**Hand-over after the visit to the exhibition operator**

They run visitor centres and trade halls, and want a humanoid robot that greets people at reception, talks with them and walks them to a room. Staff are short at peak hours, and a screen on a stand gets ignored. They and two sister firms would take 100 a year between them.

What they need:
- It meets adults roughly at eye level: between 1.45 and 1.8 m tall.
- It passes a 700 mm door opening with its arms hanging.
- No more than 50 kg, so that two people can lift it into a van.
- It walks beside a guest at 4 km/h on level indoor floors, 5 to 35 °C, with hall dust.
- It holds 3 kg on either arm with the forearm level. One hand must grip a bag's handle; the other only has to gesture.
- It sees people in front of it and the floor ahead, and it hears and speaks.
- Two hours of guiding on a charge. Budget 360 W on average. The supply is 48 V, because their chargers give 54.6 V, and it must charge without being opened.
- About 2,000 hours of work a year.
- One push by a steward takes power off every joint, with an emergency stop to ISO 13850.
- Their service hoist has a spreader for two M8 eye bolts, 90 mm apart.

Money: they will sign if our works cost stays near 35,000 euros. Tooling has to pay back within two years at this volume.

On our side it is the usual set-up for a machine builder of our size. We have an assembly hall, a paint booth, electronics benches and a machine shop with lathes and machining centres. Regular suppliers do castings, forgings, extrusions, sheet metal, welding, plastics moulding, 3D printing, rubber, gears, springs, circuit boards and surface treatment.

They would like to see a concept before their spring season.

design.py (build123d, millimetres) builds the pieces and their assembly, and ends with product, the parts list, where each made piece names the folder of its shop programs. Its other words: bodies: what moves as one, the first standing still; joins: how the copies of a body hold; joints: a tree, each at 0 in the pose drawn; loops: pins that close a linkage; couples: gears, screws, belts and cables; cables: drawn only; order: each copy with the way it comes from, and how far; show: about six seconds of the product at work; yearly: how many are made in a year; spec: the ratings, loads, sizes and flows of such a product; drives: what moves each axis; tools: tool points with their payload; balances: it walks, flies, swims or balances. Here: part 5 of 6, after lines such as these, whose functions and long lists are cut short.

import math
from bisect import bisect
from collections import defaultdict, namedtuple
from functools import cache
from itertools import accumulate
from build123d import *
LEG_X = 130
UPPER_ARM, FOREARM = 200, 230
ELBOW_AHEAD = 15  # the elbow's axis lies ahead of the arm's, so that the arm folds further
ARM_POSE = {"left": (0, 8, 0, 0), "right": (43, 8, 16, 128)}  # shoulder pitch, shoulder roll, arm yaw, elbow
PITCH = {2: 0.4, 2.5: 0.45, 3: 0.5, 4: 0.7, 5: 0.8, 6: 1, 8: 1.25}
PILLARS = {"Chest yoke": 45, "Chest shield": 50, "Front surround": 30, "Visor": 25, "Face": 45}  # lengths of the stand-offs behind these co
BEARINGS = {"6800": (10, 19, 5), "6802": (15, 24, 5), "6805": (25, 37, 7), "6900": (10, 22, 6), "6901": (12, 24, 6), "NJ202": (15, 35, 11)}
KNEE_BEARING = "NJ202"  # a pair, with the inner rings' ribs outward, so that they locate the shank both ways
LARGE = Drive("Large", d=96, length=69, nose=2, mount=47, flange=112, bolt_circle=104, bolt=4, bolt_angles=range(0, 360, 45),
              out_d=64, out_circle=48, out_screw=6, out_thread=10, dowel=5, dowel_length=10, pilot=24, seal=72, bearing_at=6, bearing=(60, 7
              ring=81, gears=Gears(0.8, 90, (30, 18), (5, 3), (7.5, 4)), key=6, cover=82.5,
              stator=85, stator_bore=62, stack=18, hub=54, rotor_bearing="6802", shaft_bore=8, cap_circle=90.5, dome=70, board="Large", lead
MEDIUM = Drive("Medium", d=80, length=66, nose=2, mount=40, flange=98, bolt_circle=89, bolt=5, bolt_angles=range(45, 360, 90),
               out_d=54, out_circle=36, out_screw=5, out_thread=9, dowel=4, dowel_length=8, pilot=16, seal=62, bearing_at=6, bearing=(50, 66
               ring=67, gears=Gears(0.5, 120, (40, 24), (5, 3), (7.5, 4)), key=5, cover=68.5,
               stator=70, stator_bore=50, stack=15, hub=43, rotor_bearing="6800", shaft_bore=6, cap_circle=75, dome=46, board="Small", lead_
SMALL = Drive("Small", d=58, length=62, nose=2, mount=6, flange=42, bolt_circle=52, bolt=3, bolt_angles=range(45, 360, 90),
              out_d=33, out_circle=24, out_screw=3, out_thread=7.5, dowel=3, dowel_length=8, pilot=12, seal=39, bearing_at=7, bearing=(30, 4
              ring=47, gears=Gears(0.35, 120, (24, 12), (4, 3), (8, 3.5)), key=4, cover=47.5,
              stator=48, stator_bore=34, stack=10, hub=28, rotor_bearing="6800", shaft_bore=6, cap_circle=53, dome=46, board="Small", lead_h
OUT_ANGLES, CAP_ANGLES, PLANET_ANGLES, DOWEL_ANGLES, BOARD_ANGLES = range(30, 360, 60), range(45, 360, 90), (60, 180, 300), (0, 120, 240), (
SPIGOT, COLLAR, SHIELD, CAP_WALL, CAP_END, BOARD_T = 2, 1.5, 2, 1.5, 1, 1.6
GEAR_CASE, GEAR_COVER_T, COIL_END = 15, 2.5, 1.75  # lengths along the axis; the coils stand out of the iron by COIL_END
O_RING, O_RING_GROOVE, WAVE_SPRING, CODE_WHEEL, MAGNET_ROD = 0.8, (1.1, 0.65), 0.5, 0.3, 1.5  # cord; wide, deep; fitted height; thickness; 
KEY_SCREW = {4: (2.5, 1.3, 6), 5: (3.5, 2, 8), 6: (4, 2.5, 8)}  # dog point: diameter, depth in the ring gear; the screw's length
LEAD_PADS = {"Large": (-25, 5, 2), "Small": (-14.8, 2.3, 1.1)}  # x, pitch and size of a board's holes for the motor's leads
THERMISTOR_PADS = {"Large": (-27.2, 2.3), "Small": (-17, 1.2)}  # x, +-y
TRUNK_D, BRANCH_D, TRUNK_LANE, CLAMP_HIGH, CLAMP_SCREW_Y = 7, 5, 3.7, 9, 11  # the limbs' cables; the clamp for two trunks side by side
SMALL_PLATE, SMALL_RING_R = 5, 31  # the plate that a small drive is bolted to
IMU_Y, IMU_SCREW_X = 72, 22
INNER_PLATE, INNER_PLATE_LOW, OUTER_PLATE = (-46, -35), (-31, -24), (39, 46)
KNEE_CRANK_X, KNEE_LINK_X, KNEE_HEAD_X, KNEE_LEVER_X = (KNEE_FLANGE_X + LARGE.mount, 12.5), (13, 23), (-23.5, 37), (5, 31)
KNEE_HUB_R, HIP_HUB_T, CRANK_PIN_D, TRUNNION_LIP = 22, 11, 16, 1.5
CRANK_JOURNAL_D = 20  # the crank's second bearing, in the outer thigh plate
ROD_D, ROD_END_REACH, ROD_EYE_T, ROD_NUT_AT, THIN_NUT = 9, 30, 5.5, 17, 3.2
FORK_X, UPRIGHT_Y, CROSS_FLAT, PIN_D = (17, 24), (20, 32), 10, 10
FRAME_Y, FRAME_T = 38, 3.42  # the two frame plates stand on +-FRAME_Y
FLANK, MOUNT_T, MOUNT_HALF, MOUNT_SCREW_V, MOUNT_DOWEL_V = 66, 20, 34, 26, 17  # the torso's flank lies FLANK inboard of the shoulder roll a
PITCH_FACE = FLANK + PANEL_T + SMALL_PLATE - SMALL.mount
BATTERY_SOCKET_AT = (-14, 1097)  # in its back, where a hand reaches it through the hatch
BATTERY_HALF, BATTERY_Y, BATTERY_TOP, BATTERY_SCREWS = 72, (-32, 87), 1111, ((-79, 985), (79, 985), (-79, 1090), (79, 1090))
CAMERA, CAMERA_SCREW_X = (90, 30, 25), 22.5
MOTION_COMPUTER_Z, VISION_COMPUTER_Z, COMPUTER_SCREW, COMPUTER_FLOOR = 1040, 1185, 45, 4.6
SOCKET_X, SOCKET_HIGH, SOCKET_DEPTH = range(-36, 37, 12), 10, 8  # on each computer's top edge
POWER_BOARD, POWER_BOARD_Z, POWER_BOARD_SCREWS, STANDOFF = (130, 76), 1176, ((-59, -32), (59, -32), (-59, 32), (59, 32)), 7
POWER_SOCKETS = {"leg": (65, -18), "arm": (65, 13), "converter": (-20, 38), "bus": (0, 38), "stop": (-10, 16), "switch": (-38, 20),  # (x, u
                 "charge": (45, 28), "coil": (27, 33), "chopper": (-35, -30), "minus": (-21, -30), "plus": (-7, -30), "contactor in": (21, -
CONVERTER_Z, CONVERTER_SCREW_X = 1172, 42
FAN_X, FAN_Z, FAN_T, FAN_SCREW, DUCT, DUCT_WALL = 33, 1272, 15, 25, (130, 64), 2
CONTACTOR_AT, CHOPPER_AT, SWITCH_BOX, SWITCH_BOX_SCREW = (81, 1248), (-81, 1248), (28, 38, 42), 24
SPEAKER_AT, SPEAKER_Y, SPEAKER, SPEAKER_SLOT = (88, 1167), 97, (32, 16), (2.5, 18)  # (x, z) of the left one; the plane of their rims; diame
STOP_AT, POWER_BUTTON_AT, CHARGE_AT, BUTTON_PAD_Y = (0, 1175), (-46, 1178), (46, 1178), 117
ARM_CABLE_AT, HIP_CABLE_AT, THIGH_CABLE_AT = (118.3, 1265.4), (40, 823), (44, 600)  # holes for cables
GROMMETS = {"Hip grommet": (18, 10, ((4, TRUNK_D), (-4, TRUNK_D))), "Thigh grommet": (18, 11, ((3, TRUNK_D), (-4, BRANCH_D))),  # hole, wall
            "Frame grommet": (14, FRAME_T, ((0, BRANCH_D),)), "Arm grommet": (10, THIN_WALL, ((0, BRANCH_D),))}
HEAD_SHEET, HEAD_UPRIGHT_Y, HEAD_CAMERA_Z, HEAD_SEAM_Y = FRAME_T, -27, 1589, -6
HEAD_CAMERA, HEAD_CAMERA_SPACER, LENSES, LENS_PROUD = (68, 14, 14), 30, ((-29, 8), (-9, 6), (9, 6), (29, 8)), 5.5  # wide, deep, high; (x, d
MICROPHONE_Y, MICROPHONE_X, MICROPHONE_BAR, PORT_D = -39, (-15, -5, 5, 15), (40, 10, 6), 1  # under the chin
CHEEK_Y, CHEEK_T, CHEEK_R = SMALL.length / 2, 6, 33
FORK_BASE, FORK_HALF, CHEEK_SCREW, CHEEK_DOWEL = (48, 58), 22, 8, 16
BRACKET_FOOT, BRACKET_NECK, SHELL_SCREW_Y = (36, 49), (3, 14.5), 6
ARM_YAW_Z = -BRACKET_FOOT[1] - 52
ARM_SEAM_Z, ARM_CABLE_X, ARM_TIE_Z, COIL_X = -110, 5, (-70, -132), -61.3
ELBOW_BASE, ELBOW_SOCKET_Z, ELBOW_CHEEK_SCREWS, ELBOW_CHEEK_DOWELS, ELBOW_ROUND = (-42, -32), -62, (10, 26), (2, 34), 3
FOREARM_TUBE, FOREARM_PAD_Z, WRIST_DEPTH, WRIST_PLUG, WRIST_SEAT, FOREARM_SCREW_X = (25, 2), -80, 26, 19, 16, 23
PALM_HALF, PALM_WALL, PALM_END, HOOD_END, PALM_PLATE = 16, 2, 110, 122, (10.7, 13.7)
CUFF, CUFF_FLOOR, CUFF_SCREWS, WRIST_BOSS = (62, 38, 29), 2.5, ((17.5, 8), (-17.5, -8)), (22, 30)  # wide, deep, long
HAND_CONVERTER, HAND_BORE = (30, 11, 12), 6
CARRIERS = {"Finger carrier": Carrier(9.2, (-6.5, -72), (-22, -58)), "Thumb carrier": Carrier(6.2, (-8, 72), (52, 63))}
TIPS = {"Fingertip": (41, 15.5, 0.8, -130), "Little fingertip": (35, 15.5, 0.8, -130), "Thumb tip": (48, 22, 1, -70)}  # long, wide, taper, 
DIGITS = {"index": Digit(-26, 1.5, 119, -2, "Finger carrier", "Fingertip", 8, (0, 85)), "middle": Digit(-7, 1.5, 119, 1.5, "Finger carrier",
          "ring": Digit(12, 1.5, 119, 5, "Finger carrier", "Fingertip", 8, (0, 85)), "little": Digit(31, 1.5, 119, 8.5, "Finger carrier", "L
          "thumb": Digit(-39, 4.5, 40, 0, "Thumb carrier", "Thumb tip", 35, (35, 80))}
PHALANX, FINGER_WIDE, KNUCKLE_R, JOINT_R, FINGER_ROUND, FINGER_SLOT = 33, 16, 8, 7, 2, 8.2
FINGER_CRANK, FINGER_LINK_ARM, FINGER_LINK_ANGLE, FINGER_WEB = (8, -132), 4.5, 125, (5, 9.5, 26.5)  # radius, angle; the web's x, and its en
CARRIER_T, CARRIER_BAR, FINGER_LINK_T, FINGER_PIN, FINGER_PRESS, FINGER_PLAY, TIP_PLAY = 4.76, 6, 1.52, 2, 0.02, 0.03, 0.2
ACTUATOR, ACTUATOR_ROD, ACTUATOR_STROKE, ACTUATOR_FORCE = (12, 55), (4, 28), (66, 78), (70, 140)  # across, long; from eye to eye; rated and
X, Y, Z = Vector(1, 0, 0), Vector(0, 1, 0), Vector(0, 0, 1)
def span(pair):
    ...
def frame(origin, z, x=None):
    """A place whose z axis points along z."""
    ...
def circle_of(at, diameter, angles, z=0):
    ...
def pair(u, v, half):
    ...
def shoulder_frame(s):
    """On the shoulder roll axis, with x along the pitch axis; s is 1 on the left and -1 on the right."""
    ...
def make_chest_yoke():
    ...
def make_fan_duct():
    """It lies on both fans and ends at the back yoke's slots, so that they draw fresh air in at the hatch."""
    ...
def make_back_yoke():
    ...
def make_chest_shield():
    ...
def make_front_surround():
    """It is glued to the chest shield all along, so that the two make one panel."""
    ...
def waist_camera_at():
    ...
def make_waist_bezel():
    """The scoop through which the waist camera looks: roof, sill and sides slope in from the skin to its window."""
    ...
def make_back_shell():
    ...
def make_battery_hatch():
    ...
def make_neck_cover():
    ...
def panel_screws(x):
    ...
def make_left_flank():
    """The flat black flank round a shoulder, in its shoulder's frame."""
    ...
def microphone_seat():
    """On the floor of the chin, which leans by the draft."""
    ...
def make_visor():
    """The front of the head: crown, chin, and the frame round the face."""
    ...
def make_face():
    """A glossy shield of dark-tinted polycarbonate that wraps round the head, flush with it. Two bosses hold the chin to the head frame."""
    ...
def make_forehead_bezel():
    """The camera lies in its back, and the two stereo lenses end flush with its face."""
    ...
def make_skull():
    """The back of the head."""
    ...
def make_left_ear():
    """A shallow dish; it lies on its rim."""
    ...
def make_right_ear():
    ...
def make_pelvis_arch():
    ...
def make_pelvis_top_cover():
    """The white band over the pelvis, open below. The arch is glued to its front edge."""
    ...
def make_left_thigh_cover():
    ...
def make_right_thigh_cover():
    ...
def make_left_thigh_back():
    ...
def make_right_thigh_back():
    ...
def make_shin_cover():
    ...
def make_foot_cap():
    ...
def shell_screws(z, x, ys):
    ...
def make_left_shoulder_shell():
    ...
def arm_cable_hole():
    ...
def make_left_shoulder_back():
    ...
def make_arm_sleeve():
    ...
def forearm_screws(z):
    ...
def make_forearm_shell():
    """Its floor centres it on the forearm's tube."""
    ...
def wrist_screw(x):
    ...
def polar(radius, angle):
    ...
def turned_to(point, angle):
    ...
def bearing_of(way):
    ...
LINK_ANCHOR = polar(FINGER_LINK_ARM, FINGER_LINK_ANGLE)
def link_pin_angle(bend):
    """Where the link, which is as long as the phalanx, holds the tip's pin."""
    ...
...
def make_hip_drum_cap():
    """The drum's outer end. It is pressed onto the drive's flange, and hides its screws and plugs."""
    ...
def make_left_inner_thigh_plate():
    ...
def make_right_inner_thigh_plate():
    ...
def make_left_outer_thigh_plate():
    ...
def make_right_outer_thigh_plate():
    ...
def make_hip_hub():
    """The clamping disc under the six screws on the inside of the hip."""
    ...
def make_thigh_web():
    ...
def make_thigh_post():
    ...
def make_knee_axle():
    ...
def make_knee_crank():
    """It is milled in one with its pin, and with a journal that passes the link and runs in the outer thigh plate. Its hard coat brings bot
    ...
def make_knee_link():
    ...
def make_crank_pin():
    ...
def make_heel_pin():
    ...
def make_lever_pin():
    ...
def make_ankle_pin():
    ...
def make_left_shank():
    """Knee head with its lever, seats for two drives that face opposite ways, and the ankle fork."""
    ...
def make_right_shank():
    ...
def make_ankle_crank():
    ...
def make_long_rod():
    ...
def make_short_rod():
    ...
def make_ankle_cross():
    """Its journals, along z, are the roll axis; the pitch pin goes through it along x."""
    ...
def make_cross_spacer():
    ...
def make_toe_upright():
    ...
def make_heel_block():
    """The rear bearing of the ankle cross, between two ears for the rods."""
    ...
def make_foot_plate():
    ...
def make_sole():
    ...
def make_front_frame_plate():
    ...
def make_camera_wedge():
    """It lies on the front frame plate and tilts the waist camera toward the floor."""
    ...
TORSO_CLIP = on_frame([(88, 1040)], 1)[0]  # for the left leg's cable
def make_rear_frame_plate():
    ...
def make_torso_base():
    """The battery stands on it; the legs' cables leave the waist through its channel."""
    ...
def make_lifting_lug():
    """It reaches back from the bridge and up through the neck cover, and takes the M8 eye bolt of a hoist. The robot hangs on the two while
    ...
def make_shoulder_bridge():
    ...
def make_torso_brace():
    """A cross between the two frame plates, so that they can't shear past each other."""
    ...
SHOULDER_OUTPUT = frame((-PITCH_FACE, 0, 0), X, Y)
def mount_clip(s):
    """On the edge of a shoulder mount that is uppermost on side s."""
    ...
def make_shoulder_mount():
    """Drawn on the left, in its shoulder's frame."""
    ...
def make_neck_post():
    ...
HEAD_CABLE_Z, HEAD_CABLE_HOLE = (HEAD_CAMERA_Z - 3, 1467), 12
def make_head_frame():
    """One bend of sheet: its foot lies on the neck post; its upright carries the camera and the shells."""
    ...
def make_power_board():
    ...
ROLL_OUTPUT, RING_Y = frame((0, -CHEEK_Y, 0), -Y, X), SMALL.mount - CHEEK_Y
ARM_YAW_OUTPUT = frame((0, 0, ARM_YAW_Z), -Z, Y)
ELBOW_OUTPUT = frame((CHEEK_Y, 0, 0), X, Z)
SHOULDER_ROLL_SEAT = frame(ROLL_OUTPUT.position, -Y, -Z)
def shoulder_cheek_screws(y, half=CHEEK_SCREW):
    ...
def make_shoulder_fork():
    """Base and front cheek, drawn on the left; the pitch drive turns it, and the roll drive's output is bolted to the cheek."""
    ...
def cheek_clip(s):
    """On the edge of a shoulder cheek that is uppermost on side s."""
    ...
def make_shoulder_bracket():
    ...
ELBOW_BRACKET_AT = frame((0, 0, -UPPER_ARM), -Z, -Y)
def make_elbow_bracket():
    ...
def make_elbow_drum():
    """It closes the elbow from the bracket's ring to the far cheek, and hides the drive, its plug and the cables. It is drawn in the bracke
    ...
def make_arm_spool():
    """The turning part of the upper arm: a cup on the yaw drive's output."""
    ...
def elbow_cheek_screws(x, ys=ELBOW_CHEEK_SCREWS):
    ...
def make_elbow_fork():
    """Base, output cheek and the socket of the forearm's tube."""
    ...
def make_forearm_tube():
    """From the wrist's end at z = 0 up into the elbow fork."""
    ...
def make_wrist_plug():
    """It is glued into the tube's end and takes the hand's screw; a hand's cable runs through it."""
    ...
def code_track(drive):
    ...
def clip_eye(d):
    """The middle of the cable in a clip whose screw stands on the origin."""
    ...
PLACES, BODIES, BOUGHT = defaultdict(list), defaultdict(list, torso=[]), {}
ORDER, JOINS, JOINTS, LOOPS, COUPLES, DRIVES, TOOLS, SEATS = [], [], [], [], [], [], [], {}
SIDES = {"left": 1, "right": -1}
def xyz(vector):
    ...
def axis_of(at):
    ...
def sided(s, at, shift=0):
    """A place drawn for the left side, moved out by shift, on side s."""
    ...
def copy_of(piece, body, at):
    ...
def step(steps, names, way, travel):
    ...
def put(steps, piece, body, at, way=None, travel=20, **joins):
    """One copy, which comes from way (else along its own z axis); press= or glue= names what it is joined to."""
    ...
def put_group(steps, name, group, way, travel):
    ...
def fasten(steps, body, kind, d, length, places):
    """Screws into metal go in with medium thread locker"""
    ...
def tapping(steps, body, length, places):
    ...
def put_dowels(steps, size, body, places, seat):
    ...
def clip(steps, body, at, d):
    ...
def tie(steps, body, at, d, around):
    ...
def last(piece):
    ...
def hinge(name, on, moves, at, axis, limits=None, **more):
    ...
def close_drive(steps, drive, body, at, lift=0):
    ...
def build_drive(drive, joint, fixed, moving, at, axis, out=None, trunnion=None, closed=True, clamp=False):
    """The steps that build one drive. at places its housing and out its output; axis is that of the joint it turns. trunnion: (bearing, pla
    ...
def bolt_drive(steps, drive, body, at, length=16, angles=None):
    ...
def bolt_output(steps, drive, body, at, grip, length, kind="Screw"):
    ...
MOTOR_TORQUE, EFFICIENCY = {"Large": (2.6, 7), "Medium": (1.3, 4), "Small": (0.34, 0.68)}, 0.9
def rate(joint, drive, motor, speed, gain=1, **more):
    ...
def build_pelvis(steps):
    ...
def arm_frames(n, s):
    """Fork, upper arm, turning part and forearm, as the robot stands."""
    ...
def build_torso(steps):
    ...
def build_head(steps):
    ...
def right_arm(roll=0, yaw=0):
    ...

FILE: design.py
def build_digit(name, hand, at):
    """Carrier, links, phalanx, tip and actuator of one digit; at is its knuckle."""
    finger, steps = DIGITS[name], []
    near, far, link, case, rod = (f"{name} {part}" for part in ("phalanx", "tip", "link", "actuator", "rod"))
    axis, tail, pin_angle = axis_of(at), Vector(*CARRIERS[finger.carrier].tail), link_pin_angle(finger.bend)
    joint, crank = polar(PHALANX, finger.bend), polar(FINGER_CRANK[0], FINGER_CRANK[1] + finger.bend)
    pin, push = joint + polar(FINGER_LINK_ARM, pin_angle), bearing_of(crank - tail)
    link_at, tip_at, gap = at * turned_to(LINK_ANCHOR, bearing_of(pin - LINK_ANCHOR)), at * turned_to(joint, pin_angle - TIPS[finger.tip][3]), 4 - FINGER_LINK_T

    def pressed(length, body, point, seat):
        return put(steps, f"Finger pin {length}", body, at * Pos(point) * Pos(0, 0, -length / 2), travel=length + 4, press=seat)
    plate = put(steps, "Finger link", link, link_at * Pos(0, 0, -gap - FINGER_LINK_T))
    pins = [pressed(8, link, point, plate) for point in (LINK_ANCHOR, pin)]
    carrier = put(steps, finger.carrier, hand, at)
    put(steps, finger.tip, far, tip_at)
    plate = put(steps, "Finger link", link, link_at * Pos(0, 0, gap), travel=10)
    JOINS.extend([plate, other, "press"] for other in pins)
    phalanx = put(steps, "Phalanx", near, at * turned_to(Vector(), finger.bend), Plane(tip_at).x_dir, 25)
    for point in (Vector(), joint):
        pressed(FINGER_WIDE, near, point, phalanx)
    motor = [copy_of("Finger actuator", case, at * turned_to(tail, push)), copy_of("Finger actuator rod", rod, at * turned_to(crank, push))]
    step(steps, motor, -Plane(at).x_dir, 20)
    pressed(8, hand, tail, carrier)
    pressed(FINGER_WIDE, near, crank, phalanx)

    hinge(f"{name} knuckle", hand, near, at, -axis, [end - finger.bend for end in finger.reach], after=right_arm() | ({"thumb knuckle": 45} if name == "index" else {}))
    for body, on, point in ((far, near, joint), (link, hand, LINK_ANCHOR), (case, hand, tail)):
        hinge(body, on, body, at * Pos(point), -axis)
    JOINTS.append({"name": rod, "type": "slide", "on": case, "moves": rod, "at": list((at * Pos(crank)).position), "axis": list(Plane(at * turned_to(tail, push)).y_dir),
                   "range": [round(end - (crank - tail).length, 2) for end in ACTUATOR_STROKE]})
    LOOPS.extend({"between": pair, "at": list((at * Pos(point)).position), "axis": list(axis)} for pair, point in (([link, far], pin), ([rod, near], crank)))
    lever = min(abs(polar(FINGER_CRANK[0], FINGER_CRANK[1] + end).X) for end in finger.reach) / 1000
    rated, peak = (round(force * lever, 2) for force in ACTUATOR_FORCE)
    DRIVES.append({"joint": f"{name} knuckle", "by": motor, "rated": rated, "peak": peak, "speed": 120, "brake": False})
    return steps


def converter_seat():
    return frame((0, PALM_PLATE[0], WRIST_BOSS[1] + 1 + HAND_CONVERTER[1] / 2), -Y)


def build_hand(body, at):
    steps = []
    palm = put(steps, "Palm frame", body, at)
    put(steps, "Hand converter", body, at * converter_seat(), glue=palm)
    for name, finger in DIGITS.items():
        knuckle = at * knuckle_frame(finger)
        if name == "thumb":
            put_group(steps, name, build_digit(name, body, knuckle), -axis_of(knuckle), 30)
            fasten(steps, body, "Screw", 2.5, 12, [knuckle * p for p in thumb_screws(-CARRIER_T / 2)])
        else:
            put_group(steps, name, build_digit(name, body, knuckle), -Plane(at).y_dir, 30)
            fasten(steps, body, "Sunk screw", 2.5, 8, [knuckle * p for p in finger_screws(span(PALM_PLATE))])
    put(steps, "Palm shell", body, at, -axis_of(at), 125)
    fasten(steps, body, "Sunk screw", 3, 8, [at * p for p in cuff_screws(0)])
    return steps


def build_arm(steps, n, s):
    shoulder, upper, turning, forearm = (f"{n} {part}" for part in ("shoulder", "upper arm", "lower upper arm", "forearm"))
    (fork_at, upper_at, spool_at, fore_at), (pitch, roll, yaw, elbow), foot_z = arm_frames(n, s), ARM_POSE[n], sum(BRACKET_FOOT) / 2
    arm, spool, fore, mount = Plane(upper_at), Plane(spool_at), Plane(fore_at), shoulder_frame(s) * Rot(0, 90 - 90 * s, 0)
    put(steps, f"{n.title()} flank", "torso", shoulder_frame(s), Plane(mount).x_dir)
    fasten(steps, "torso", "Button screw", 3, 6, [mount * p for p in panel_screws(-FLANK)])
    shoulder_fork = put(steps, "Shoulder fork", shoulder, fork_at, Plane(fork_at).x_dir)
    bolt_output(steps, SMALL, shoulder, fork_at * SHOULDER_OUTPUT, PITCH_FACE - FORK_BASE[0], 25)

    yaw_at, roll_at, elbow_at = upper_at * ARM_YAW_OUTPUT, upper_at * SHOULDER_ROLL_SEAT, spool_at * Pos(0, -ELBOW_AHEAD, -UPPER_ARM) * ELBOW_OUTPUT
    hinge(f"{n} shoulder roll", shoulder, upper, roll_at, arm.y_dir * -s, (-15 - roll, 150 - roll), after={f"{n} shoulder pitch": -pitch, f"{n} elbow": 90 - elbow})
    hinge(f"{n} arm yaw", upper, turning, yaw_at, arm.z_dir * s, (-170 - yaw, 170 - yaw), **({"after": {f"{n} elbow": -elbow}} if elbow else {}))
    hinge(f"{n} elbow", turning, forearm, elbow_at, -spool.x_dir, (-15 - elbow, 150 - elbow))
    group, motor = build_drive(SMALL, f"{n} arm yaw", upper, turning, yaw_at, arm.z_dir * s, spool_at * ARM_YAW_OUTPUT, closed=False)
    fasten(group, upper, "Button screw", SMALL.bolt, 8, circle_of(yaw_at, SMALL.bolt_circle, SMALL.bolt_angles, -SMALL.mount))  # they clamp the output bearing
    rate(f"{n} arm yaw", SMALL, motor, 515)
    tie(group, upper, upper_at * frame((0, 0, ARM_TIE_Z[0]), Z, Y), SMALL.d, last("Small housing"))
    put(group, "Shoulder bracket", upper, upper_at)
    fasten(group, upper, "Screw", 3, 25, circle_of(upper_at, SMALL.cap_circle, CAP_ANGLES, -BRACKET_FOOT[0]))
    trunnion = "6802", fork_at * frame((0, CHEEK_Y + CHEEK_T, 0), Y)
    drive, motor = build_drive(SMALL, f"{n} shoulder roll", upper, shoulder, roll_at, arm.y_dir * -s, fork_at * ROLL_OUTPUT, trunnion)
    roll_ring = last("Bearing 6802 outer")
    put_group(group, f"{n} shoulder roll drive", drive, arm.y_dir, 70)
    bolt_drive(group, SMALL, upper, roll_at)
    rate(f"{n} shoulder roll", SMALL, motor, 515)
    for piece, way in (("shoulder shell", -1), ("shoulder back", 1)):
        put(group, f"{n.title()} {piece}", upper, upper_at, arm.y_dir * way, 45)
    fasten(group, upper, "Button screw", 3, 6, [upper_at * p for p in shell_screws(-foot_z, SMALL_RING_R + 1, (-SHELL_SCREW_Y, SHELL_SCREW_Y))])
    put(group, "Arm grommet", upper, upper_at * sided(s, arm_cable_hole()), travel=10, press=last(f"{n.title()} shoulder back"))
    cup = put(group, "Arm spool", turning, spool_at * ARM_YAW_OUTPUT)
    bolt_output(group, SMALL, turning, spool_at * ARM_YAW_OUTPUT, 6, 12)
    tie(group, turning, spool_at * frame((0, 0, ARM_TIE_Z[1]), Z, Y - X), SMALL.d + 2, cup)
    put(group, "Arm sleeve", turning, spool_at, -spool.z_dir, 60)
    put(group, "Elbow bracket", turning, spool_at * ELBOW_BRACKET_AT, travel=30)
    fasten(group, turning, "Screw", 3, 20, circle_of(spool_at * ELBOW_BRACKET_AT, SMALL.cap_circle, CAP_ANGLES, -BRACKET_FOOT[0]))
    fasten(group, turning, "Screw", 3, 6, [spool_at * p for p in shell_screws(foot_z - UPPER_ARM, SMALL_RING_R + 1, [SHELL_SCREW_Y])])
    trunnion = "6802", fore_at * frame((-CHEEK_Y - CHEEK_T, 0, 0), -X)
    drive, motor = build_drive(SMALL, f"{n} elbow", turning, forearm, elbow_at, -spool.x_dir, fore_at * ELBOW_OUTPUT, trunnion, closed=False)
    put(drive, "Elbow drum", turning, spool_at * ELBOW_BRACKET_AT, -spool.x_dir, 65, glue=last("Small housing"))
    close_drive(drive, SMALL, turning, elbow_at)
    put_group(group, f"{n} elbow drive", drive, -spool.x_dir, 70)
    bolt_drive(group, SMALL, turning, elbow_at)
    rate(f"{n} elbow", SMALL, motor, 515)

    lower, wrist = [], fore_at * Pos(0, ELBOW_AHEAD, -FOREARM)
    fork = put(lower, "Elbow fork", forearm, fore_at)
    tube = put(lower, "Forearm tube", forearm, tube_end := wrist * Pos(0, 0, -WRIST_DEPTH) * Rot(0, 0, -90), -fore.z_dir, 30, glue=fork)
    put(lower, "Wrist plug", forearm, tube_end, -fore.z_dir, 25, glue=tube)
    glued = []
    shell = put(glued, "Forearm shell", forearm, fore_at)
    put(glued, "Forearm pad", forearm, fore_at, fore.z_dir, 45, glue=shell)
    put_group(lower, f"{n} forearm cover", glued, -fore.z_dir, 220)
    tapping(lower, forearm, 19, [fore_at * p for p in forearm_screws(ELBOW_BASE[1])])
    if n == "left":
        put(lower, "Left hand", forearm, wrist, -fore.z_dir, 30)
    else:
        put_group(lower, "right hand", build_hand(forearm, wrist * HAND_AT), -fore.z_dir, 30)
    fasten(lower, forearm, "Screw", 4, 12, [wrist * p for p in wrist_screw(-WRIST_SEAT)])
    TOOLS.append({"on": last("Left hand" if n == "left" else "Palm frame"), "at": xyz((wrist * Pos(0, 0, -70)).position), "payload_kg": 3})
    put_group(group, forearm, lower, fore.x_dir, 80)
    bolt_output(group, SMALL, forearm, fore_at * ELBOW_OUTPUT, CHEEK_T, 12, "Sunk screw")
    put_dowels(group, SMALL, forearm, [fore_at * p for p in elbow_cheek_screws(-CHEEK_Y - 1, ELBOW_CHEEK_DOWELS)], fork)
    put(group, "Elbow cheek", forearm, fore_at, -fore.x_dir, press=last("Bearing 6802 outer"))
    fasten(group, forearm, "Sunk screw", 4, 12, [fore_at * p for p in elbow_cheek_screws(-CHEEK_Y - 1 - CHEEK_T)])

    put_group(steps, f"{n} arm", group, arm.y_dir, 75)
    bolt_output(steps, SMALL, shoulder, fork_at * ROLL_OUTPUT, CHEEK_T, 12, "Sunk screw")
    put_dowels(steps, SMALL, shoulder, [fork_at * p for p in shoulder_cheek_screws(CHEEK_Y + 1, CHEEK_DOWEL)], shoulder_fork)
    put(steps, "Shoulder cheek", shoulder, fork_at, arm.y_dir, press=roll_ring)
    fasten(steps, shoulder, "Sunk screw", 4, 16, [fork_at * p for p in shoulder_cheek_screws(CHEEK_Y + 1 + CHEEK_T)])
    clip(steps, shoulder, fork_at * cheek_clip(s), BRANCH_D)


def build_robot():
    steps = []
    build_pelvis(steps)
    build_torso(steps)
    build_head(steps)
    for n, s in SIDES.items():
        build_arm(steps, n, s)
    ORDER.extend(steps)


build_robot()

# ================================================================ Materials and finishes
BLACK, BRIGHT, STEEL = "#1b1b1d anodised", "aluminium", "steel"
WHITE, SILVER, GREY, DARK, SATIN = "#f2f2f4 paint", "#c3c6cd paint", "#8c8f97 paint", "#48484b paint", "#141416 paint"
MADE = {
    ("aluminium 7075-T6", BLACK): ["Large housing", "Medium housing", "Small housing", "Pelvis beam", "Pelvis front plate", "Pelvis rear plate", "Pitch yoke",
                                   "Left inner thigh plate", "Right inner thigh plate", "Left outer thigh plate", "Right outer thigh plate", "Knee crank", "Knee link",
                                   "Left shank", "Right shank", "Ankle crank", "Long rod", "Short rod", "Foot plate", "Shoulder fork", "Shoulder bracket",
                                   "Elbow bracket", "Phalanx", "Large output flange", "Small output flange", "Large trunnion cap",
                                   "Small trunnion cap", "Large seal sleeve", "Medium seal sleeve", "Small seal sleeve",
                                   "Large presser flange", "Medium presser flange", "Small presser flange", "Lifting lug"],
    ("aluminium 7075-T6", "#55565a anodised"): ["Yaw cradle", "Toe upright", "Heel block", "Elbow fork", "Elbow cheek"],
    ("aluminium 7075-T6", BRIGHT): ["Large rotor shaft", "Medium rotor shaft", "Small rotor shaft"],
    ("aluminium 6061-T6", BLACK): ["Large cap", "Medium cap", "Small cap", "Large end shield", "Medium end shield",
                                   "Small end shield", "Waist post", "Hip hub", "Hip drum ring", "Hip drum cap", "Thigh web", "Thigh post", "Shoulder mount", "Shoulder cheek",
                                   "Elbow drum", "Neck post", "Palm frame", *CARRIERS],
    ("aluminium 6061-T6", BRIGHT): ["Large gear cover", "Medium gear cover", "Small gear cover", "Cross spacer", "Front frame plate", "Rear frame plate", "Torso base",
                                    "Shoulder bridge", "Torso brace", "Camera wedge", "Arm spool", "Forearm tube", "Wrist plug"],
    ("aluminium 5052-H32", BRIGHT): ["Head frame"],
    ("alloy steel 42CrMo4", "blackened steel"): ["Cradle pin", "Knee axle", "Lever pin", "Ankle pin", "Ankle cross", "Crank pin", "Heel pin", "Medium output flange"],
    ("ABS", WHITE): ["Chest yoke", "Back yoke", "Pelvis arch", "Pelvis top cover"],
    ("resin", WHITE): ["Left ear", "Right ear"],
    ("ABS", SILVER): ["Chest shield", "Battery hatch", "Forearm shell"],
    ("ABS", "#d6d6dc paint"): ["Left thigh cover", "Right thigh cover", "Shin cover"],
    ("resin", GREY): ["Left shoulder shell", "Right shoulder shell", "Left shoulder back", "Right shoulder back", "Arm sleeve"],
    ("ABS", DARK): ["Neck cover", "Left hand", "Visor", "Foot cap"],
    ("resin", DARK): ["Waist bezel"],
    ("PC", "#5c5e66 gloss plastic"): ["Face"],
    ("resin", "#2c2c2d paint"): ["Forearm pad", "Palm shell", *TIPS],
    ("steel DC01", "blackened steel"): ["Finger link"],
    ("ABS", SATIN): ["Front surround", "Back shell", "Left flank", "Right flank", "Skull"],
    ("resin", SATIN): ["Forehead bezel", "Left thigh back", "Right thigh back"],
    ("resin", "black plastic"): ["Fan duct"],
    ("rubber", "#2a2a2a rubber"): ["Sole"],
    ("FR4", "green"): ["Large driver board", "Small driver board", "Power board"],
}


def thread(d, start, end, male=False, pitch=None):
    return {"male": male, "d": d, "pitch": pitch or PITCH[d], "from": list(start), "to": list(end)}


def unit(name, finish, material, grams, threads=None):
    return {"bought": name, "finish": finish, "material": material, "grams": grams, **({"threads": threads} if threads else {})}


def threads_under(points, depth):
    return [thread(3, (x, y, 0), (x, y, depth)) for x, y in points]


# Grams of stator, rotor, ring gear, planets with carriers, sun, outer and inner bearing ring; motor's watts; the bearing's static rating, kN
DRIVE_PARTS = {"Large": (360, 85, 110, 200, 13, 45, 35, 600, 8.7), "Medium": (215, 47, 72, 135, 7, 44, 36, 300, 9.8), "Small": (80, 18, 36, 75, 3, 28, 20, 180, 4.6)}
for drive in (LARGE, MEDIUM, SMALL):
    size, (*grams, watts, static), (dog, deep, length) = drive.name, DRIVE_PARTS[drive.name], KEY_SCREW[drive.key]
    motor = f"frameless brushless motor {drive.stator} x {drive.stack} stack, 48 V {watts} W, {MOTOR_TORQUE[size][1]} N m peak, with thermistor"
    gears = f"two-stage planetary reducer set {drive.ring} x {GEAR_CASE}, {ratio(drive):g}:1, module {drive.gears.module}, case-hardened"
    rollers = "full-complement " if drive is MEDIUM else ""  # the hip yaw's bearing carries the whole leg's bending moment alone
    bearing = "{}crossed roller bearing {} x {} x {}, {} kN static".format(rollers, *drive.bearing, static)
    parts = (("stator", motor, "copper"), ("rotor", motor, "nickel"), ("ring gear", gears, STEEL), ("planet carrier", gears, STEEL), ("sun gear", gears, STEEL),
             ("output bearing outer", bearing, STEEL), ("output bearing inner", bearing, STEEL))
    BOUGHT.update({f"{size} {part}": unit(name, finish, STEEL, g) for (part, name, finish), g in zip(parts, grams)})
    BOUGHT[f"{size} shaft seal"] = unit(f"radial shaft seal {drive.out_d} x {drive.seal} x 3, NBR", "black rubber", "rubber NBR", round(drive.seal / 20))
    BOUGHT[f"{size} O-ring"] = {"bought": f"ORING {o_ring_groove(drive)[0]:g}x{O_RING}"}
    BOUGHT[f"{size} dowel"] = {"bought": f"ISO2338 {drive.dowel}x{drive.dowel_length}"}
    BOUGHT[f"{size} key screw"] = unit(f"set screw with dog point M{drive.key} x {length}, ISO 4028", "blackened steel", STEEL, round(drive.key ** 2 * length / 240, 1),
                                       [thread(drive.key, (0, 0, length), (0, 0, deep + 0.2), male=True)])
    BOUGHT[f"{drive.rotor_bearing} encoder ring"] = unit(f"reflective code wheel {2 * code_track(drive) + 3:g} x {drive.shaft_bore}, with index", "nickel", "stainless steel", 0.4)
    BOUGHT[f"{drive.rotor_bearing} wave spring"] = unit(f"wave spring washer for a bearing of {BEARINGS[drive.rotor_bearing][1]}, free height 1.5, 25 N at {WAVE_SPRING}", STEEL, "spring steel", 0.2)
for ring, grams in (("outer", 30), ("inner", 17)):
    BOUGHT.update({f"Bearing {name} {ring}": {"bought": f"BEARING {name}"} for name in BEARINGS if name != KNEE_BEARING})
    BOUGHT[f"Bearing {KNEE_BEARING} {ring}"] = unit(f"cylindrical roller bearing {KNEE_BEARING}, 15 x 35 x 11, 10.2 kN static", STEEL, STEEL, grams)
for length in PILLARS.values():
    BOUGHT[f"Stand-off {length}"] = unit(f"hexagon stand-off M3 x {length}, with thread-forming stud", "nickel", "brass", round(length * 0.21, 1),
                                         [thread(3, (0, 0, 0), (0, 0, -7)), thread(3, (0, 0, -length), (0, 0, -length - 6), male=True, pitch=-1)])
for name, (hole, wall, _) in GROMMETS.items():
    BOUGHT[name] = unit(f"split cable grommet for a hole of {hole} in a wall of {wall}, EPDM", "black rubber", "rubber EPDM", round(hole * hole * (wall + 4) / 1500, 1))
for d in (BRANCH_D, TRUNK_D):
    BOUGHT[f"Cable clip {d}"] = unit(f"P-clip for a cable of {d}", "black plastic", "PA6", 0.3)
for d in (SMALL.d, SMALL.d + 2):
    BOUGHT[f"Cable tie {d}"] = {**unit("cable tie 3.6 x 250", "black plastic", "PA6", 0.9), "flexible": True}
for name, pin, length in (("Lever bush", PIN_D, span(KNEE_LINK_X)), ("Crank bush", CRANK_PIN_D, span(KNEE_LINK_X)), ("Journal bush", CRANK_JOURNAL_D, span(OUTER_PLATE))):
    BOUGHT[name] = unit(f"plain bush {pin} x {pin + 2} x {length}, steel-backed, PTFE-lined", STEEL, STEEL, round(0.027 * pin * length, 1))
for length in (8, FINGER_WIDE):
    BOUGHT[f"Finger pin {length}"] = {"bought": f"ISO2338 {FINGER_PIN}x{length}"}
FINGER_ACTUATOR = f"micro linear servo actuator 12 V 5 W, stroke {span(ACTUATOR_STROKE)}, {ACTUATOR_FORCE[0]} N, {ACTUATOR_FORCE[1]} N peak, 17 mm/s, self-locking, with driver and CAN"
ROD_END = "wide-angle rod end, bore 8, M6 male, 30 degrees of tilt"
BOUGHT.update({
    "Output magnet": unit("NdFeB disc magnet 4 x 2, N35SH, magnetised across its diameter", "nickel", "NdFeB", 0.2),
    "Washer M5": {"bought": "ISO7089 M5", "finish": "blackened steel"}, "Washer M6": {"bought": "ISO7089 M6"},
    "Lock nut M6": {"bought": "ISO4035 M6", "finish": "blackened steel"},

    "Large washer M6": unit("extra large washer 6.6 x 22 x 2, ISO 7094", STEEL, STEEL, 5.4), "Cable clamp": unit("cable clamp bar for two cables of 7", "black plastic", "PA6", 0.8),
    "Rod end": unit(ROD_END, "blackened steel", STEEL, 13, [thread(6, (0, 0, -12), (0, 0, -ROD_END_REACH), male=True)]), "Rod end ball": unit(ROD_END, STEEL, STEEL, 8),
    "Finger actuator": unit(FINGER_ACTUATOR, "#33363b paint", "aluminium", 21), "Finger actuator rod": unit(FINGER_ACTUATOR, STEEL, STEEL, 3),
    "Hand converter": unit("potted DC-DC converter 48 V to 12 V 30 W, with keyed sockets", "black plastic", "PBT", 10),
    "Battery": unit("lithium battery pack 48 V 19 Ah, 60 A, 120 A peak, with protection circuit and thermistor", "black plastic", "ABS", 5700),
    "Motion computer": unit("motion computer 12 V 35 W, cased, with fan and four CAN ports", "#33363b paint", "aluminium", 480),
    "Vision computer": unit("vision and speech computer 12 V 60 W, cased, with fan, radio and amplifier", "#33363b paint", "aluminium", 700),
    "Depth camera": unit("stereo depth camera 90 x 25 x 30, USB 5 V 3 W", "black plastic", "aluminium", 97, threads_under(pair(0, 0, CAMERA_SCREW_X), 6)),
    "Inertial unit": unit("inertial measurement unit, USB 5 V 0.5 W", "orange paint", "aluminium", 35),
    "Head camera": unit("stereo depth camera module 68 x 14 x 14, 87 x 58 degrees, USB 5 V 3 W", "black plastic", "aluminium", 28, threads_under(pair(0, 0, CAMERA_SCREW_X), 8)),
    "Camera spacer": unit(f"spacer 6 x 3.2 x {HEAD_CAMERA_SPACER}", BRIGHT, "aluminium", 1.6),
    "Microphone array": unit("array of four microphones with adhesive gasket and lead, 5 V 1 W", "black plastic", "ABS", 6),
    "Contactor": unit("sealed DC contactor 60 V 100 A, coil 48 V 3 W", "black plastic", "PA6", 130),
    "Brake chopper": unit("brake chopper 56 V with resistor 3.3 ohm, 950 W peak, 30 W on a plate", "aluminium", "aluminium", 90),
    "Converter": unit("DC-DC converter 48 V to 12 V 150 W", "aluminium", "aluminium", 260, threads_under(pair(0, 0, CONVERTER_SCREW_X), 7)),
    "Fan": unit("fan 60 x 15, 12 V 2 W, 30 m3/h", "black plastic", "PBT", 40), "Speaker": unit("speaker in a closed can 32 x 16, 4 ohm 5 W", "black plastic", STEEL, 25),
    "Board spacer": unit(f"spacer 6 x 3.2 x {STANDOFF}", "white plastic", "PA6", 0.2),
    "Stop button": unit("emergency stop switch 22 mm, three break contacts, 60 V 1 A", "red plastic", "PA6", 45, [thread(22, (0, 0, 0), (0, 0, -14), True, 1)]),
    "Power button": unit("latching push switch 16 mm, 60 V 1 A", STEEL, STEEL, 18, [thread(16, (0, 0, 0), (0, 0, -14), True, 1)]),
    "Charging socket": unit("charging socket 16 mm, 60 V 10 A", STEEL, "zinc", 20, [thread(16, (0, 0, 0), (0, 0, -14), True, 1)]),
    "Ring nut M22": unit("knurled ring nut M22 x 1", "black plastic", "PA6", 2, [thread(22, (0, 0, 0), (0, 0, 6), pitch=1)]),
    "Ring nut M16": unit("knurled ring nut M16 x 1", STEEL, "brass", 6, [thread(16, (0, 0, 0), (0, 0, 6), pitch=1)]),
})
PIECES = {name: {"folder": name.lower().replace(" ", "_"), "material": material, "finish": finish} for (material, finish), names in MADE.items() for name in names}
PIECES.update(BOUGHT)

# ================================================================ Cables
CABLES, Pass = [], namedtuple("Pass", "point way")


def cable(d, *runs, finish="black rubber"):
    """runs: (body, corner, corner, ...). Each corner is rounded to three diameters; a Pass is a place that the cable goes through, in a given way."""
    corners, through = [(body, p if isinstance(p, Pass) else Pass(Vector(p), None)) for body, *points in runs for p in points], []
    for k, (body, (p, given)) in enumerate(corners):
        before, after = (corners[i][1].point if 0 <= i < len(corners) else None for i in (k - 1, k + 1))
        ways = [given.normalized()] if given else [(b - a).normalized() for a, b in ((before, p), (p, after)) if a is not None and b is not None]
        reach = 3 * d * math.tan(math.radians(ways[0].get_angle(ways[-1])) / 2) if len(ways) == 2 else 0
        for way, s in zip(ways if reach > 0.5 else ways[:1], (-1, 1)):
            through.append([body, xyz(p + way * (s * reach)), xyz(way)])
    CABLES.append({"d": d, "finish": finish, "through": through})


def coil(at, angles, radii, levels=(0, 0)):
    """Loose turns about the z axis of a place, through evenly spread radii. They wind and unwind like a clock's spring as the joint turns."""
    def spot(t):
        def between(values):
            k = min(max(math.floor(t * (len(values) - 1)), 0), len(values) - 2)
            return values[k] + (values[k + 1] - values[k]) * (t * (len(values) - 1) - k)
        return (at * Rot(0, 0, between(angles)) * Pos(between(radii), 0, between(levels))).position
    count = math.ceil(span(angles) / 50)
    return [Pass(spot(k / count), spot(k / count + 0.001) - spot(k / count - 0.001)) for k in range(count + 1)]


def gripped(at, d, way):
    """Through the clip at a place, in the sense that is nearer to way."""
    along = Plane(at).y_dir
    return Pass((at * Pos(clip_eye(d))).position, along * math.copysign(1, along.dot(way)))


def plug(joint, reach, lane=0, toward=Z):
    """Body, socket mouth and a point straight out from it, for the drive of a joint; lane: to the side that looks toward the given way."""
    drive, body, at = SEATS[joint]
    lane *= math.copysign(1, Plane(at).y_dir.dot(toward))
    return body, *((at * Pos(board_d(drive) / 2 - 1 + r, lane, plug_level(drive))).position for r in (0, reach))


def into(run):
    return run[0], *reversed(run[1:])


def power_socket(name, s=1, lift=4):
    x, up = POWER_SOCKETS[name]
    return Vector(s * x, FRAME_Y + FRAME_T + STANDOFF + BOARD_T + lift, POWER_BOARD_Z + up)


def computer_socket(z, number, rise):
    mouth = Vector(SOCKET_X[number], -FRAME_Y - FRAME_T - SOCKET_HIGH, z + 52)
    return mouth + Z * rise, mouth - Z * SOCKET_DEPTH


def wire_motors():
    """The three phases, of the winding's own enamelled wire, and one wire of the thermistor's pair go from a coil straight through the end shield to their pads."""
    for drive, body, at in SEATS.values():
        z, (x, pitch, hole), start = stations(drive), LEAD_PADS[drive.board], -drive.stator_bore / 2 - 1.2
        leads = [(hole - 0.1, (start, k * 2.2), (x, k * pitch), colour) for k, colour in zip((-1, 0, 1), ("red", "yellow", "blue"))]
        pad, half = THERMISTOR_PADS[drive.board]
        for d, coil_end, board_end, colour in (*leads, (0.6, (start - 1.1, 1.1), (pad, half), "white")):
            cable(d, (body, (at * Pos(*coil_end, z.stator_end + 0.3)).position, (at * Pos(*board_end, z.board)).position), finish=colour + " rubber")


def wire_leg(n, s):
    """Each span over a joint hangs in a loop that is long enough for the joint's whole range."""
    def on(body, *points):
        return body, *(p if isinstance(p, Pass) else (s * p[0], *p[1:]) for p in points)
    (hip_x, hip_z), (thigh_y, thigh_z), cradle, yoke, thigh = HIP_CABLE_AT, THIGH_CABLE_AT, f"{n} hip cradle", f"{n} hip yoke", f"{n} thigh"
    socket, trunk, branch = power_socket("leg", s), (thigh_y - 2.1, thigh_z + 2.1), (thigh_y + 2.8, thigh_z - 2.8)
    cable(TRUNK_D, ("torso", socket, socket + X * (s * 28)),
          on("torso", (95.8, 52, 1120), (95.8, 45.7, 1070), gripped(sided(s, TORSO_CLIP), TRUNK_D, -Z), (95.8, 45.7, 1005), (95.8, 52, 960), (98, 48, 913), (98, 0, 913), (9, 0, 913),
             (9, 0, 822), (hip_x, 62, hip_z + 4), (hip_x, 139, hip_z + 4)), into(plug(f"{n} hip roll", 44, TRUNK_LANE)))
    cable(TRUNK_D, plug(f"{n} hip roll", 39, -TRUNK_LANE), on("torso", (hip_x, 139, hip_z - 4), (hip_x, 80, hip_z - 4), (26, -22, 815)), on(cradle, (64, -50, 807)),
          into(plug(f"{n} hip yaw", 42, -TRUNK_LANE, Y)))
    cable(TRUNK_D, plug(f"{n} hip yaw", 42, TRUNK_LANE, Y), on(cradle, (64, 42, 740)), on(yoke, (80, 104, 692), (150, 112, 692)), into(plug(f"{n} hip pitch", 60, TRUNK_LANE)))
    cable(TRUNK_D, plug(f"{n} hip pitch", 80, -TRUNK_LANE), on(thigh, (148, 116, 607), (138, *trunk), (57, *trunk)), into(plug(f"{n} knee crank", 18, TRUNK_LANE)))
    cable(BRANCH_D, plug(f"{n} knee crank", 30, -3.2),
          on(thigh, (67, *branch), (112, *branch), (112, 57, 510), (111, 30, 457), (109.3, 2.4, 457), gripped(sided(s, THIGH_CLIP, LEG_X), BRANCH_D, -Z), (109.3, -31, 423.6)),
          on(f"{n} shank", (112.2, 30.3, 358), gripped(sided(s, SHANK_CLIP, LEG_X), BRANCH_D, -Z), (112.2, 30.3, 302)), into(plug(f"{n} upper ankle crank", 28, 2.7)))
    cable(BRANCH_D, plug(f"{n} upper ankle crank", 24, -2.7), into(plug(f"{n} lower ankle crank", 24)))


def wire_arm(n, s):
    def on(body, at, *points):
        return body, *((at * Pos(s * x, y, z)).position for x, y, z in points)
    (fork_at, upper_at, spool_at, _), (pitch, roll, yaw, elbow), upper = arm_frames(n, s), ARM_POSE[n], f"{n} upper arm"
    socket, level, fixed, mount = power_socket("arm", s), ARM_YAW_Z - plug_level(SMALL), shoulder_frame(s), shoulder_frame(s) * Rot(0, 90 - 90 * s, 0)
    fork = fixed * Rot(-pitch, 0, 0)
    cable(BRANCH_D, ("torso", socket, socket + X * (s * 28), (s * 112, 66, 1232)), into(plug(f"{n} shoulder pitch", 44, -2.7)))
    turns = coil(fixed * frame((s * COIL_X, 0, 0), X, Y), (72, 110 - pitch - 720), (38, 26))
    cable(BRANCH_D, plug(f"{n} shoulder pitch", 15.3, 2.7), on("torso", fixed, (-123.6, 35.3, 37.3), (-106, -35.3, 37.3)),
          ("torso", gripped(mount * mount_clip(s), BRANCH_D, X * s), *turns[:8]),
          (f"{n} shoulder", *turns[8:]), on(f"{n} shoulder", fork, (-52, 18, 26.3)), (f"{n} shoulder", gripped(fork_at * cheek_clip(s), BRANCH_D, Plane(fork).y_dir)),
          on(f"{n} shoulder", fork, (-51.8, 58, 26.3)), on(upper, upper_at, (24, 58, 14), (ARM_CABLE_X, 58, level), (ARM_CABLE_X, 20, level)))
    cable(2, on(upper, upper_at, (-5, 20, level), (-5, 26.4, level), (-5, 26.4, -20)))  # flat
    def down(at, x, y, z):
        return Pass((at * Pos(x, y, z)).position, -axis_of(at))
    bracket, inward = spool_at * ELBOW_BRACKET_AT, -axis_of(spool_at)
    turns = coil(upper_at, (116, 109 + s * yaw + 1080), (32, *[27] * 11, 30), (ARM_YAW_Z + 3.3, ARM_YAW_Z - 9.2))
    cable(4, on(upper, upper_at, (-0.5, 20, level + 0.5), (-0.5, 34.5, level + 0.5)), (upper, *(down(upper_at, 0, 31.1, ARM_TIE_Z[0] + z) for z in (3, -12)), *turns[:11]),
          (f"{n} lower upper arm", *turns[11:], *(down(spool_at, -r, r, ARM_TIE_Z[1] + z) for r, z in ((22.7, 9), (22.7, -3))), *(Pass((bracket * Pos(-22, 26, z)).position, inward) for z in (-49, -44)),
           *(Pass((bracket * Pos(x, 26, -32)).position, Plane(bracket).x_dir) for x in (-10, ELBOW_AHEAD - 12)), Pass(plug(f"{n} elbow", 0)[1], inward)))


def wire_hand():
    """A flat cable leaves the right elbow's plug, winds round the drive's cap, and runs along the cheek and down the forearm's tube."""
    _, _, spool_at, fore_at = arm_frames("right", SIDES["right"])
    hand, body = fore_at * Pos(0, ELBOW_AHEAD, -FOREARM) * HAND_AT, "right forearm"
    def on(at, *points):
        return [(at * Pos(*p)).position for p in points]
    (wide, deep, high), seat = HAND_CONVERTER, converter_seat().position
    turns = coil(spool_at * frame((0.6 - CHEEK_Y, -ELBOW_AHEAD, -UPPER_ARM), X, Z), (20, 1620 + 20 - ARM_POSE["right"][3]), (24, 27.5))
    cable(0.5, (*plug("right elbow", 5.5, 3), *turns[:16]),
          (body, *turns[16:], *on(fore_at, (-CHEEK_Y - 0.5, 12, -25), (-CHEEK_Y - 0.5, ELBOW_AHEAD, ELBOW_BASE[1] + 0.4), (0, ELBOW_AHEAD, ELBOW_BASE[1] + 0.4)), *on(hand, (0, 0, seat.Z - deep / 2))))
    for k, finger in enumerate(DIGITS.values()):
        (x, y), at = CARRIERS[finger.carrier].tail, hand * knuckle_frame(finger)
        socket, side_x = (min(max(finger.x * 0.4, 2 - wide / 2), wide / 2 - 2), seat.Y - high, seat.Z), x - ACTUATOR[0] / 2
        start = y + 10 if y < 0 else y - ACTUATOR[1] + 8
        cable(0.8, (body, *on(hand, socket, (socket[0], 3 - PALM_HALF, seat.Z)), *on(at, (3 - PALM_HALF - finger.y, start - 8, 0), (3 - PALM_HALF - finger.y, start, 0), (side_x, start + 3, 0))))


def wire_torso():
    def run(d, *points, **more):
        cable(d, ("torso", *points), **more)
    motion, vision = (lambda number, rise=30: computer_socket(MOTION_COMPUTER_Z, number, rise)), (lambda number, rise=22: computer_socket(VISION_COMPUTER_Z, number, rise))
    y, top, bottom, lane = FRAME_Y - 12, CONVERTER_Z + 30, CONVERTER_Z - 30, 78
    for name, s, finish in (("plus", 1, "red rubber"), ("minus", -1, "black rubber")):  # the battery's lead hangs in a loop behind it
        stud, z = power_socket(name, lift=8), BATTERY_SOCKET_AT[1]
        run(6, stud, (stud.X, 108, stud.Z), (stud.X, 108, z), (stud.X, BATTERY_Y[1] - SOCKET_DEPTH, z), finish=finish)
        for x in (12 + s, -12 - s):
            run(1.4, (x, y, top), (x, y, 1226), (x, 49, 1226), (x, 49, FAN_Z - 30), finish=finish)
    for name, (x, z), aside, knee, d in (("contactor in", CONTACTOR_AT, -7, 1188, 6), ("contactor out", CONTACTOR_AT, 7, 1172, 6), ("chopper", CHOPPER_AT, 0, 1180, 5)):
        stud = power_socket(name, lift=8)
        run(d, stud, (stud.X, lane, stud.Z), (x + aside, lane, knee), (x + aside, lane, z - SWITCH_BOX[1] / 2), finish="red rubber" if aside else "black rubber")
    socket = power_socket("coil", lift=5)
    run(3, socket, socket + Y * 10, (socket.X + 14, socket.Y + 10, 1234), (CONTACTOR_AT[0] - SWITCH_BOX[0] / 2, socket.Y + 10, 1234))
    socket = power_socket("converter")
    run(4, socket, socket + Z * 14, (socket.X, y, socket.Z + 14), (socket.X, y, top))
    run(4, (SOCKET_X[2], y, bottom), (SOCKET_X[2], y, 1122), *motion(2))
    run(4, (SOCKET_X[5], y, top), (SOCKET_X[5], y, 1259), *vision(5))
    socket = power_socket("bus")
    run(4, socket, socket + Z * 14, (0, 0, socket.Z + 14), (0, 0, 1122), *motion(3))
    run(4, *reversed(motion(6)), (SOCKET_X[6], -25, 1122), (SOCKET_X[6], -25, 1259), *vision(6))
    run(3, (0, IMU_Y - 12, 847), (0, 47, 847), (0, 47, 826), (0, -8, 826), (0, -8, 910), (-90, -8, 910), (-90, -8, 1119), (SOCKET_X[0], -20, 1122), *motion(0))
    socket = (waist_camera_at() * Pos(-CAMERA[0] / 2, 0, 10)).position
    run(3, socket, socket - X * 15, (-60, -52, 1255), *vision(0, 18))
    eye, mouth = HEAD_CABLE_Z
    run(3, (0, HEAD_UPRIGHT_Y - HEAD_CAMERA_SPACER, eye), (0, 4, eye), (0, 4, 1275), (SOCKET_X[3], -30, 1259), *vision(3))
    run(3, (microphone_seat() * Pos(-3.5, 0, MICROPHONE_BAR[2])).position, (-3.5, MICROPHONE_Y, mouth), (-3.5, -2, mouth), (-3.5, -2, 1290), (SOCKET_X[2], -30, 1259), *vision(2))
    for s, number in ((-1, 1), (1, 4)):
        x, z = s * (SPEAKER_AT[0] + 8), SPEAKER_AT[1] + 7
        run(2, (x, SPEAKER_Y - SPEAKER[1], z), (x, 10, z), (s * 60, -20, 1270), *vision(number, 33))
    for name, (x, z), depth, d in (("stop", STOP_AT, 36, 3), ("switch", POWER_BUTTON_AT, 26, 3), ("charge", CHARGE_AT, 22, 4)):
        socket, back = power_socket(name, lift=5), BUTTON_PAD_Y + 4 - depth
        run(d, (x, back, z), (x, back - 2.5 * d, z), socket + Y * (2.5 * d), socket)
    x, z = STOP_AT[0] + 5, STOP_AT[1] + 4  # the stop button's third contact
    run(2.5, (x, BUTTON_PAD_Y - 32, z), (x, BUTTON_PAD_Y - 42, z), (x + 1, 72, 1222), (x + 1, -4, 1222), (SOCKET_X[4], -4, 1122), *motion(4))


wire_motors()
wire_torso()
wire_hand()
for side_name, sign in SIDES.items():
    wire_leg(side_name, sign)
    wire_arm(side_name, sign)


def copies(name, piece):
    from OCP.BRepBuilderAPI import BRepBuilderAPI_Transform
    from OCP.gp import gp_Trsf, gp_Vec
    t = gp_Trsf(); t.SetTranslation(gp_Vec(2e-6, 1e-6, 3e-6))
    piece = Compound(Compound.cast(BRepBuilderAPI_Transform(piece.wrapped.Located(Location().wrapped), t, True).Shape()).solids())
    return [place * piece for place in PLACES[name]]


if __name__ == "__main__":
    assembly = Compound(children=[
        *copies("Pelvis beam", make_pelvis_beam()),  # Pelvis beam
        *copies("Pelvis rear plate", make_pelvis_rear_plate()),  # Pelvis rear plate
        *copies("Large housing", make_large_housing()),  # Large housing
        *copies("Large presser flange", make_large_presser_flange()),  # Large presser flange
        *copies("Large output flange", make_large_output_flange()),  # Large output flange
        *copies("Large seal sleeve", make_large_seal_sleeve()),  # Large seal sleeve
        *copies("Large gear cover", make_large_gear_cover()),  # Large gear cover
        *copies("Large rotor shaft", make_large_rotor_shaft()),  # Large rotor shaft
        *copies("Large end shield", make_large_end_shield()),  # Large end shield
        *copies("Large driver board", make_large_driver_board()),  # Large driver board
        *copies("Large cap", make_large_cap()),  # Large cap
        *copies("Yaw cradle", make_yaw_cradle()),  # Yaw cradle
        *copies("Medium housing", make_medium_housing()),  # Medium housing
        *copies("Medium presser flange", make_medium_presser_flange()),  # Medium presser flange
        *copies("Medium output flange", make_medium_output_flange()),  # Medium output flange
        *copies("Medium seal sleeve", make_medium_seal_sleeve()),  # Medium seal sleeve
        *copies("Medium gear cover", make_medium_gear_cover()),  # Medium gear cover
        *copies("Medium rotor shaft", make_medium_rotor_shaft()),  # Medium rotor shaft
        *copies("Medium end shield", make_medium_end_shield()),  # Medium end shield
        *copies("Small driver board", make_small_driver_board()),  # Small driver board
        *copies("Medium cap", make_medium_cap()),  # Medium cap
        *copies("Pelvis front plate", make_pelvis_front_plate()),  # Pelvis front plate
        *copies("Cradle pin", make_cradle_pin()),  # Cradle pin
        *copies("Pitch yoke", make_pitch_yoke()),  # Pitch yoke
        *copies("Hip drum ring", make_hip_drum_ring()),  # Hip drum ring
        *copies("Hip drum cap", make_hip_drum_cap()),  # Hip drum cap
        *copies("Large trunnion cap", make_large_trunnion_cap()),  # Large trunnion cap
        *copies("Left inner thigh plate", make_left_inner_thigh_plate()),  # Left inner thigh plate
        *copies("Knee crank", make_knee_crank()),  # Knee crank
        *copies("Thigh web", make_thigh_web()),  # Thigh web
        *copies("Thigh post", make_thigh_post()),  # Thigh post
        *copies("Hip hub", make_hip_hub()),  # Hip hub
        *copies("Left shank", make_left_shank()),  # Left shank
        *copies("Small housing", make_small_housing()),  # Small housing
        *copies("Small presser flange", make_small_presser_flange()),  # Small presser flange
        *copies("Small output flange", make_small_output_flange()),  # Small output flange
        *copies("Small seal sleeve", make_small_seal_sleeve()),  # Small seal sleeve
        *copies("Small gear cover", make_small_gear_cover()),  # Small gear cover
        *copies("Small rotor shaft", make_small_rotor_shaft()),  # Small rotor shaft
        *copies("Small end shield", make_small_end_shield()),  # Small end shield
        *copies("Small cap", make_small_cap()),  # Small cap
        *copies("Ankle crank", make_ankle_crank()),  # Ankle crank
        *copies("Knee link", make_knee_link()),  # Knee link
        *copies("Lever pin", make_lever_pin()),  # Lever pin
        *copies("Shin cover", make_shin_cover()),  # Shin cover
        *copies("Foot plate", make_foot_plate()),  # Foot plate
        *copies("Heel block", make_heel_block()),  # Heel block
        *copies("Ankle cross", make_ankle_cross()),  # Ankle cross
        *copies("Toe upright", make_toe_upright()),  # Toe upright
        *copies("Foot cap", make_foot_cap()),  # Foot cap
        *copies("Sole", make_sole()),  # Sole
        *copies("Cross spacer", make_cross_spacer()),  # Cross spacer
        *copies("Ankle pin", make_ankle_pin()),  # Ankle pin
        *copies("Crank pin", make_crank_pin()),  # Crank pin
        *copies("Heel pin", make_heel_pin()),  # Heel pin
        *copies("Long rod", make_long_rod()),  # Long rod
        *copies("Short rod", make_short_rod()),  # Short rod
        *copies("Knee axle", make_knee_axle()),  # Knee axle
        *copies("Left outer thigh plate", make_left_outer_thigh_plate()),  # Left outer thigh plate
        *copies("Left thigh cover", make_left_thigh_cover()),  # Left thigh cover
        *copies("Left thigh back", make_left_thigh_back()),  # Left thigh back
        *copies("Right inner thigh plate", make_right_inner_thigh_plate()),  # Right inner thigh plate
        *copies("Right shank", make_right_shank()),  # Right shank
        *copies("Right outer thigh plate", make_right_outer_thigh_plate()),  # Right outer thigh plate
        *copies("Right thigh cover", make_right_thigh_cover()),  # Right thigh cover
        *copies("Right thigh back", make_right_thigh_back()),  # Right thigh back
        *copies("Pelvis top cover", make_pelvis_top_cover()),  # Pelvis top cover
        *copies("Pelvis arch", make_pelvis_arch()),  # Pelvis arch
        *copies("Waist post", make_waist_post()),  # Waist post
        *copies("Torso base", make_torso_base()),  # Torso base
        *copies("Front frame plate", make_front_frame_plate()),  # Front frame plate
        *copies("Camera wedge", make_camera_wedge()),  # Camera wedge
        *copies("Shoulder bridge", make_shoulder_bridge()),  # Shoulder bridge
        *copies("Torso brace", make_torso_brace()),  # Torso brace
        *copies("Shoulder mount", make_shoulder_mount()),  # Shoulder mount
        *copies("Neck post", make_neck_post()),  # Neck post
        *copies("Front surround", make_front_surround()),  # Front surround
        *copies("Waist bezel", make_waist_bezel()),  # Waist bezel
        *copies("Chest shield", make_chest_shield()),  # Chest shield
        *copies("Chest yoke", make_chest_yoke()),  # Chest yoke
        *copies("Rear frame plate", make_rear_frame_plate()),  # Rear frame plate
        *copies("Power board", make_power_board()),  # Power board
        *copies("Fan duct", make_fan_duct()),  # Fan duct
        *copies("Lifting lug", make_lifting_lug()),  # Lifting lug
        *copies("Neck cover", make_neck_cover()),  # Neck cover
        *copies("Back shell", make_back_shell()),  # Back shell
        *copies("Back yoke", make_back_yoke()),  # Back yoke
        *copies("Battery hatch", make_battery_hatch()),  # Battery hatch
        *copies("Head frame", make_head_frame()),  # Head frame
        *copies("Visor", make_visor()),  # Visor
        *copies("Face", make_face()),  # Face
        *copies("Forehead bezel", make_forehead_bezel()),  # Forehead bezel
        *copies("Skull", make_skull()),  # Skull
        *copies("Left ear", make_left_ear()),  # Left ear
        *copies("Right ear", make_right_ear()),  # Right ear
        *copies("Left flank", make_left_flank()),  # Left flank
        *copies("Shoulder fork", make_shoulder_fork()),  # Shoulder fork
        *copies("Shoulder bracket", make_shoulder_bracket()),  # Shoulder bracket
        *copies("Small trunnion cap", make_small_trunnion_cap()),  # Small trunnion cap
        *copies("Left shoulder shell", make_left_shoulder_shell()),  # Left shoulder shell
        *copies("Left shoulder back", make_left_shoulder_back()),  # Left shoulder back
        *copies("Arm spool", make_arm_spool()),  # Arm spool
        *copies("Arm sleeve", make_arm_sleeve()),  # Arm sleeve
        *copies("Elbow bracket", make_elbow_bracket()),  # Elbow bracket
        *copies("Elbow drum", make_elbow_drum()),  # Elbow drum
        *copies("Elbow fork", make_elbow_fork()),  # Elbow fork
        *copies("Forearm tube", make_forearm_tube()),  # Forearm tube
        *copies("Wrist plug", make_wrist_plug()),  # Wrist plug
        *copies("Forearm shell", make_forearm_shell()),  # Forearm shell
